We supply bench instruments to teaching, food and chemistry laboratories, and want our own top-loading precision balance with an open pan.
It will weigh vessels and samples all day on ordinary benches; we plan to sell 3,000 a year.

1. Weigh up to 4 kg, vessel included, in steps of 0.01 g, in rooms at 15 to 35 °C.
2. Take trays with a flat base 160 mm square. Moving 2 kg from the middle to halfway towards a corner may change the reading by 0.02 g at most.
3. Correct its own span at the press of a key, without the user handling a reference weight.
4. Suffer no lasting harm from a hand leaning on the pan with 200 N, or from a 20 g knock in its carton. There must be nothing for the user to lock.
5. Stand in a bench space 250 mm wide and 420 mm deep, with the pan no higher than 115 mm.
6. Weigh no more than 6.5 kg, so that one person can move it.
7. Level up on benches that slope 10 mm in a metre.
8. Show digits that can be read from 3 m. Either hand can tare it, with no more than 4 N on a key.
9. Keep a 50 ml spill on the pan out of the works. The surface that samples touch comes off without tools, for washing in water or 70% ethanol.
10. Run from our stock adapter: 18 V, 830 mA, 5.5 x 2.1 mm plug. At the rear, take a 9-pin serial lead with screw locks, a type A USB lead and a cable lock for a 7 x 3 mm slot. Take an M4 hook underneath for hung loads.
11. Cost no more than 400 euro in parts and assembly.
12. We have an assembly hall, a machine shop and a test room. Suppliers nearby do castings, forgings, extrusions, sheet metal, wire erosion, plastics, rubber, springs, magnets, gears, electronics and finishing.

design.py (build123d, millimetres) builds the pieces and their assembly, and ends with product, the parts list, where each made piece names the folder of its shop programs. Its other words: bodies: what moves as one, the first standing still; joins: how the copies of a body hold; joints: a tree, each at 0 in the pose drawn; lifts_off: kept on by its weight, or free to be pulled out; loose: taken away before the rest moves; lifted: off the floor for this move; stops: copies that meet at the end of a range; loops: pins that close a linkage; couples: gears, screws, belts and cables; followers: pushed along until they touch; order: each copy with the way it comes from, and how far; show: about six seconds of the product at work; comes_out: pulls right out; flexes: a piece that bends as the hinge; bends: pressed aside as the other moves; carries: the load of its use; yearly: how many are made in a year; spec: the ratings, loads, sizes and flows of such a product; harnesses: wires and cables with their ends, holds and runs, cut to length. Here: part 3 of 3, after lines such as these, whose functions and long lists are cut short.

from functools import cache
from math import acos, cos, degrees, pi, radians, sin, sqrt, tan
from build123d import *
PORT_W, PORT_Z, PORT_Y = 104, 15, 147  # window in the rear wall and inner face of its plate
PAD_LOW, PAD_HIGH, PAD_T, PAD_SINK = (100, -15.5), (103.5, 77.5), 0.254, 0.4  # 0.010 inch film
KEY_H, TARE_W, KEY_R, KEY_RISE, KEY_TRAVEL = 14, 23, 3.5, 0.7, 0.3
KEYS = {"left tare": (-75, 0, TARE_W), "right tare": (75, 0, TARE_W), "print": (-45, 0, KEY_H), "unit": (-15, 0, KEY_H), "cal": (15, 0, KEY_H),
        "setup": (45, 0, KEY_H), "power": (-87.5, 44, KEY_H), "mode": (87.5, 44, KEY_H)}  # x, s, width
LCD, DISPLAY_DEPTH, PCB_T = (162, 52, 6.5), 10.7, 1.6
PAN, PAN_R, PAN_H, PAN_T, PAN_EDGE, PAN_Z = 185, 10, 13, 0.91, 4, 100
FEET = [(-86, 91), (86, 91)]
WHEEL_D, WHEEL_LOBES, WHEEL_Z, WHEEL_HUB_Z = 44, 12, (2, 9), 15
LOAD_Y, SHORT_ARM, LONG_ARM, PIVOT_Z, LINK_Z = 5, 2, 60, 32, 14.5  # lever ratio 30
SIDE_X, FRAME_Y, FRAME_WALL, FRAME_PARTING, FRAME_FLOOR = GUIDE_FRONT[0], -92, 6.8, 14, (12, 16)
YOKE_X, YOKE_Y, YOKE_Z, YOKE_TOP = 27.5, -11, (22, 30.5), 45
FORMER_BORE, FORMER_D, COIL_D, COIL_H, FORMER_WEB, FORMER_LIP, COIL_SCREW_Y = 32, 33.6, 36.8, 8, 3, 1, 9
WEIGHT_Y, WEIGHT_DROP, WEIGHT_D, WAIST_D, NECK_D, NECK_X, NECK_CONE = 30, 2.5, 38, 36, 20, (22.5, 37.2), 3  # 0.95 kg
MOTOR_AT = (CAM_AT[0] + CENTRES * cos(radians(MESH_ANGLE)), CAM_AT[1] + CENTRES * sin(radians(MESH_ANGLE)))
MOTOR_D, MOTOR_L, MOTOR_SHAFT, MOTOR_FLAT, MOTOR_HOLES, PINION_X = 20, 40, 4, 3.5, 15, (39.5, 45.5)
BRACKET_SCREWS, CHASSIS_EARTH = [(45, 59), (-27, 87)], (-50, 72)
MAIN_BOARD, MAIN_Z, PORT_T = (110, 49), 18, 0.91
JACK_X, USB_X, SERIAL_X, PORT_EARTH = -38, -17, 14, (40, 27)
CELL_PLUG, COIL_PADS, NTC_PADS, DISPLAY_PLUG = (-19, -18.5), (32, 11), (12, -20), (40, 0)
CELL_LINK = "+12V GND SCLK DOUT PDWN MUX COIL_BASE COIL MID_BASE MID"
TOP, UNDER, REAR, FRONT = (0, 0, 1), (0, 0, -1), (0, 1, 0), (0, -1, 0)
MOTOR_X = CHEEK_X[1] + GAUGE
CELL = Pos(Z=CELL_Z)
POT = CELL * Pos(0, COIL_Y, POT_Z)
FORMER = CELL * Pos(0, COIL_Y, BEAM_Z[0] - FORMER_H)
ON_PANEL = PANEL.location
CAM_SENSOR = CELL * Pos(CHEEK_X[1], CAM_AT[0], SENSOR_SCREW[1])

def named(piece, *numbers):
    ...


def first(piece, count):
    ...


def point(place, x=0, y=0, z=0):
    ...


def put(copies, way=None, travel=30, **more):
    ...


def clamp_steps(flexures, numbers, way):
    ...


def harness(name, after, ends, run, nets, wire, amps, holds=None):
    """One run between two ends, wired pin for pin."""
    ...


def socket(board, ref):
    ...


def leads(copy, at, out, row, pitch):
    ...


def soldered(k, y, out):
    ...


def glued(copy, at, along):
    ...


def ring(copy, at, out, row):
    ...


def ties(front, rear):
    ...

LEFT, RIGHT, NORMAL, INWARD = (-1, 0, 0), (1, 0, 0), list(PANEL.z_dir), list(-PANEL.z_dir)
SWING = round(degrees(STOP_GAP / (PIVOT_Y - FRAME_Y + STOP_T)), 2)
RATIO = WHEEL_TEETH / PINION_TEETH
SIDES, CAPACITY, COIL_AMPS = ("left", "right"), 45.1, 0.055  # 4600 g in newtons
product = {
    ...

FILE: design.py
    "harnesses": [
        # The coil's own wire is glued along the lever; only two hair wires, in a loose loop at the pivot, cross to the frame
        harness("Coil leads", "Flexure screw-20", {"coil": leads("Coil-1", point(FORMER, 5.2, 16.8, FORMER_LIP + COIL_H), TOP, RIGHT, 0.7), "lever": soldered(1, -2, FRONT)},
                [17, "beam", 29, "yoke", 27, point(CELL, 35.6, -15.1, 27)], "COIL SENSE", "AWG34 enamelled", COIL_AMPS,
                {"beam": glued("Lever-1", (4.1, -27, 39.5), REAR), "yoke": glued("Lever-1", (22, YOKE_Y - 4.3, 28), RIGHT)}),
        harness("Hair wires", "Flexure screw-20", {"lever": soldered(1, 2, RIGHT), "frame": soldered(2, 2, RIGHT)}, [20], "COIL SENSE", "AWG42", COIL_AMPS),
        harness("Coil feed", "Cell board screw-1", {"frame": soldered(2, -2, FRONT), "pads": socket("Cell", "J2")}, [22, "rear", 55, "front", 34], "COIL SENSE", "AWG30 PTFE", COIL_AMPS,
                {name: glued("Cell frame-1", (SIDE_X + 4, y, PIVOT_Z + 5), FRONT) for name, y in (("rear", -25), ("front", -75))}),
        harness("Thermistor leads", "Cell board screw-1", {"probe": leads("Thermistor-1", point(POT), UNDER, RIGHT, 1), "pads": socket("Cell", "J3")},
                [31, "floor", 26], "NTC GND", "AWG30 PTFE", 0.01, {"floor": glued("Cell frame-1", (NTC_PADS[0], -80, FRAME_FLOOR[0] - 1), FRONT)}),
        harness("Chassis earth", "Earth screw-2", {"main": socket("Main", "J9"), "chassis": ring("Earth screw-2", point(CELL, *CHASSIS_EARTH), REAR, TOP)}, [65], "GND", "AWG22", 0.01),
        harness("Port earth", "Board screw-1", {"main": socket("Main", "J10"), "plate": ring("Earth screw-1", (PORT_EARTH[0], PORT_Y, PORT_EARTH[1]), TOP, FRONT)}, [38], "GND", "AWG22", 0.01),
        harness("Motor leads", "Shield-1", {"motor": leads("Gear motor-1", point(CELL, MOTOR_X + MOTOR_L - 3, MOTOR_AT[0] + MOTOR_D / 2, MOTOR_AT[1]), REAR, RIGHT, 1.2),
                                            "main": socket("Main", "J6")}, [90, [70, 115, 58]], "M+ M-", "AWG26", 0.1),
        harness("Sensor leads", "Shield-1", {"sensor": leads("Cam sensor-1", point(CAM_SENSOR, -4, 2.5, -4.2), REAR, RIGHT, 0.9), "main": socket("Main", "J7")},
                [45, [50, 96, 27], [50, 108, 38]], "CAM_LED GND CAM", "AWG28", 0.02),
        harness("Cell link", "Tie mount-1", {"main": socket("Main", "J4"), "cell": socket("Cell", "J1")},
                [115, [-48, 100, 44], [-74, 65, 42], "rear tie", 112, "front tie", 105, [-70, -122, 36], [-35, -128, 31]], CELL_LINK, "AWG26", 0.08, ties(1, 2)),
        harness("Display link", "Tie mount-3", {"main": socket("Main", "J5"), "display": socket("Display", "J1")},
                [158, [32, 110, 46], [64, 106, 46], [76, 65, 42], "rear tie", 112, "front tie", 135, [74, -125, 30], [55, -150, 28]], "+5V GND SDA SCL KEYS", "AWG26", 0.07, ties(3, 4)),
    ],
    "spec": {
        "size": [224, 374, PAN_Z], "grams": 5700, "volts": 18, "watts": 4, "wetted": ["Pan-1"], "meets": ["water", "ethanol"], "range_c": [15, 35],
        "mates": [["Hanger-1", "M4"]],  # for the weigh-below hook
        "loads": [{"on": "Pan-1", "newtons": CAPACITY, "way": list(UNDER), "at": [PAN / 4, PAN / 4, PAN_Z]}],
        "work": [{"drive": "motor", "by": "motor", "out": "weight", "travel": WEIGHT_DROP, "newtons": 16, "rated": 300}],
        "acts": [
            {"act": "plug in the adapter", "mate": "barrel plug 5.5 x 2.1", "hold": "Base-1", "at": [JACK_X, PORT_Y, MAIN_Z + PCB_T + 6.5], "by": ["contact spring of the bought socket"],
             "curve": [[0, 0], [3, 8], [9, 5]], "source": "worked"},
            {"act": "level by a foot", "joint": "right foot", "from": 0, "to": -360, "grip": "Foot wheel-2", "at": [FEET[1][0] + WHEEL_D / 2, FEET[1][1], WHEEL_Z[1] - 2], "hold": "Base-1",
             "by": [["Foot stud-2", "Foot insert-2"], "friction of the foot on the bench"], "curve": [[0, 0], [-5, 45], [-20, 35], [-360, 35]], "source": "worked"},
            {"act": "load a vessel", "mate": "beaker", "hold": "Base-1", "at": [0, 0, PAN_Z], "by": ["weight of the vessel"], "curve": [[0, 1], [50, 1]], "source": "worked"},
            {"act": "key press", "joint": "right tare key", "from": 0, "to": KEY_TRAVEL, "grip": "Key stem-2", "at": point(ON_PANEL, *KEYS["right tare"][:2], KEY_RISE + PAD_T - PAD_SINK),
             "hold": "Base-1", "by": ["snap dome of the bought switch"], "curve": [[0, 0], [0.15, 2.4], [0.25, 2.3], [KEY_TRAVEL, 3]], "source": "worked"},
            {"act": "lift the pan off", "joint": "pan", "from": 0, "to": 25, "grip": "Pan-1", "at": [PAN / 2, 0, PAN_Z - PAN_H + 2], "hold": "Base-1", "by": ["its weight"],
             "curve": [[0, 3], [25, 3]], "source": "worked"}],
    },
    "order": [
        put("Base-1"), put(first("Foot insert", 2), UNDER), put("Rubber foot-1", UNDER), put("Bung-1", UNDER),
        # The wheel is moulded round its stud, not slid on
        *[step for k in (1, 2) for step in ({"group": f"foot {k}", "steps": [put(f"Foot stud-{k}"), put(f"Foot wheel-{k}", UNDER)]}, put(f"@foot {k}", UNDER, 40))],
        {"group": "cell", "steps": [
            put("Cell frame-1"), put("Terminal-2", RIGHT),
            {"group": "magnet", "steps": [put("Magnet pot-1"), put("Magnet-1", TOP), put("Pole plate-1", TOP), put("Thermistor-1", UNDER)]},
            put("@magnet", TOP, 45), put(first("Pot screw", 2), UNDER),
            {"group": "coil", "steps": [put("Coil former-1"), put("Coil-1", TOP)]},
            put("@coil", TOP), put("Lever-1", REAR, 110), put("Terminal-1", RIGHT), put(first("Coil screw", 2), TOP), *clamp_steps(named("Flexure", 9, 10), range(17, 21), REAR),
            put("Counterweight-1", FRONT), put("Counterweight screw-1", TOP), put("Pot lid-1", TOP), put(first("Lid screw", 2), TOP), put("Hanger-1", REAR),
            put("Lower guide-1", UNDER), *clamp_steps(named("Flexure", 1, 2, 3, 4), range(1, 9), UNDER),
            put(first("Trim spring", 2), TOP), put("Trim bridge-1", TOP), put(first("Bridge screw", 2), TOP), put(first("Trim screw", 2), TOP, 45),
            put("Upper guide-1", TOP), *clamp_steps(named("Flexure", 5, 6, 7, 8), range(9, 17), TOP),
            *clamp_steps("Load flexure-1", (21, 22), REAR), put("Cradle-1", REAR), put(first("Cradle screw", 2), REAR, 45),
            {"group": "stop", "steps": [put("Stop plate-1"), put("Lamp-1", RIGHT), put("Photodiode-1", LEFT)]},
            put("@stop", FRONT), put(first("Spacer", 4), FRONT), put("Cell board-1", FRONT), put(first("Cell board screw", 4), FRONT)]},
        {"group": "works", "steps": [
            put("Chassis-1"), put("Drive bracket-1", TOP), put(first("Bracket screw", 2), TOP, 65),
            put(["Gear motor-1", "Motor shaft-1"], RIGHT), put(first("Drive screw", 2), LEFT, 105), put("Cam sensor-1", REAR),
            put("Sensor screw-1", path=[[-8, 0, 0], [0, 30, 0]]), put("Sensor nut-1", RIGHT),
            put("Cam wheel-1", FRONT, 70), put("Pinion-1", path=[[-20, 0, 0], [0, 0, 25]]), put("Pinion ring-1", path=[[-8, 0, 0], [0, 0, 25]]),
            put("Lift arm-1", FRONT, 60), put("Arm sleeve-1", FRONT), put("Cam sleeve-1", TOP, 40),
            put(first("Shaft", 2), LEFT, 105), put(first("Clip", 4), TOP, 4), put(first("Column", 2), TOP, 60), put(first("Lock nut", 2), TOP),
            put("@cell", TOP, 60), put(first("Frame screw", 3), UNDER),
            put("Down stop-1", UNDER), put("Stop nut-1", UNDER), put("Stop nut-2", path=[[0, 30, 0], [0, 0, 60]]), put("Up stop-1", UNDER)]},
        {"group": "ports", "steps": [put("Port plate-1"), put("Earth screw-1", REAR), put("Earth nut-1", FRONT), put("Main board-1", FRONT)]},
        put("@ports", TOP, 70), put(first("Board screw", 4), TOP, 60), put("@works", TOP, 60), put(first("Chassis screw", 4), UNDER), put("Earth screw-2", TOP, 60),
        put("Calibration weight-1", TOP, 50),
        {"group": "retainer", "steps": [put("Retainer-1"), put(first("Setting screw", 2), TOP), put(first("Clamp nut", 2), UNDER)]}, put("@retainer", TOP),
        put("Shield-1", TOP, 65), put(first("Shield screw", 4), TOP, 60),
        *[put(named("Tie mount", k, k + 1), path=[[s * 6, 0, 0], [0, 0, 50]]) for k, s in ((1, -1), (3, 1))],
        {"group": "top", "steps": [
            put("Cover-1"), put(first("Insert", 4), UNDER),
            {"group": "display", "steps": [put("Display board-1"), put("Display-1", NORMAL), *[put([f"Key switch-{k}", f"Key stem-{k}"], NORMAL) for k in range(1, 9)]]},
            put("@display", INWARD, 70), put(first("Display screw", 6), INWARD), put("Pane-1", NORMAL), put("Keypad-1", NORMAL), put("Bubble level-1", TOP)]},
        put("@top", TOP, 60), put(first("Case screw", 4), UNDER, 65),
        put("Pan carrier-1", TOP), put(first("Carrier screw", 2), TOP, 40), put(first("Overload screw", 4), TOP), put(first("Overload nut", 4), TOP),
        put(first("Pan seat", 4), TOP), put(first("Trim plug", 2), TOP), put("Pan-1", TOP),
    ],
    "show": [{"move": {"right foot": -180}, "seconds": 0.6}, {"move": {"right foot": 0}, "seconds": 0.4},
             {"move": {"pan": 25}, "seconds": 0.7}, {"move": {"pan": 0}, "seconds": 0.7},
             {"move": {"power key": KEY_TRAVEL}, "seconds": 0.2}, {"light": True, "move": {"power key": 0}, "seconds": 0.4},
             {"move": {"cal key": KEY_TRAVEL}, "seconds": 0.2}, {"move": {"cal key": 0}, "seconds": 0.2},
             {"move": {"motor": 180 * RATIO}, "seconds": 1.2, "steady": True}, {"move": {"lever": -SWING}, "seconds": 0.2}, {"move": {"lever": 0}, "seconds": 0.3},
             {"move": {"motor": 360 * RATIO}, "seconds": 1.2, "steady": True}],
}
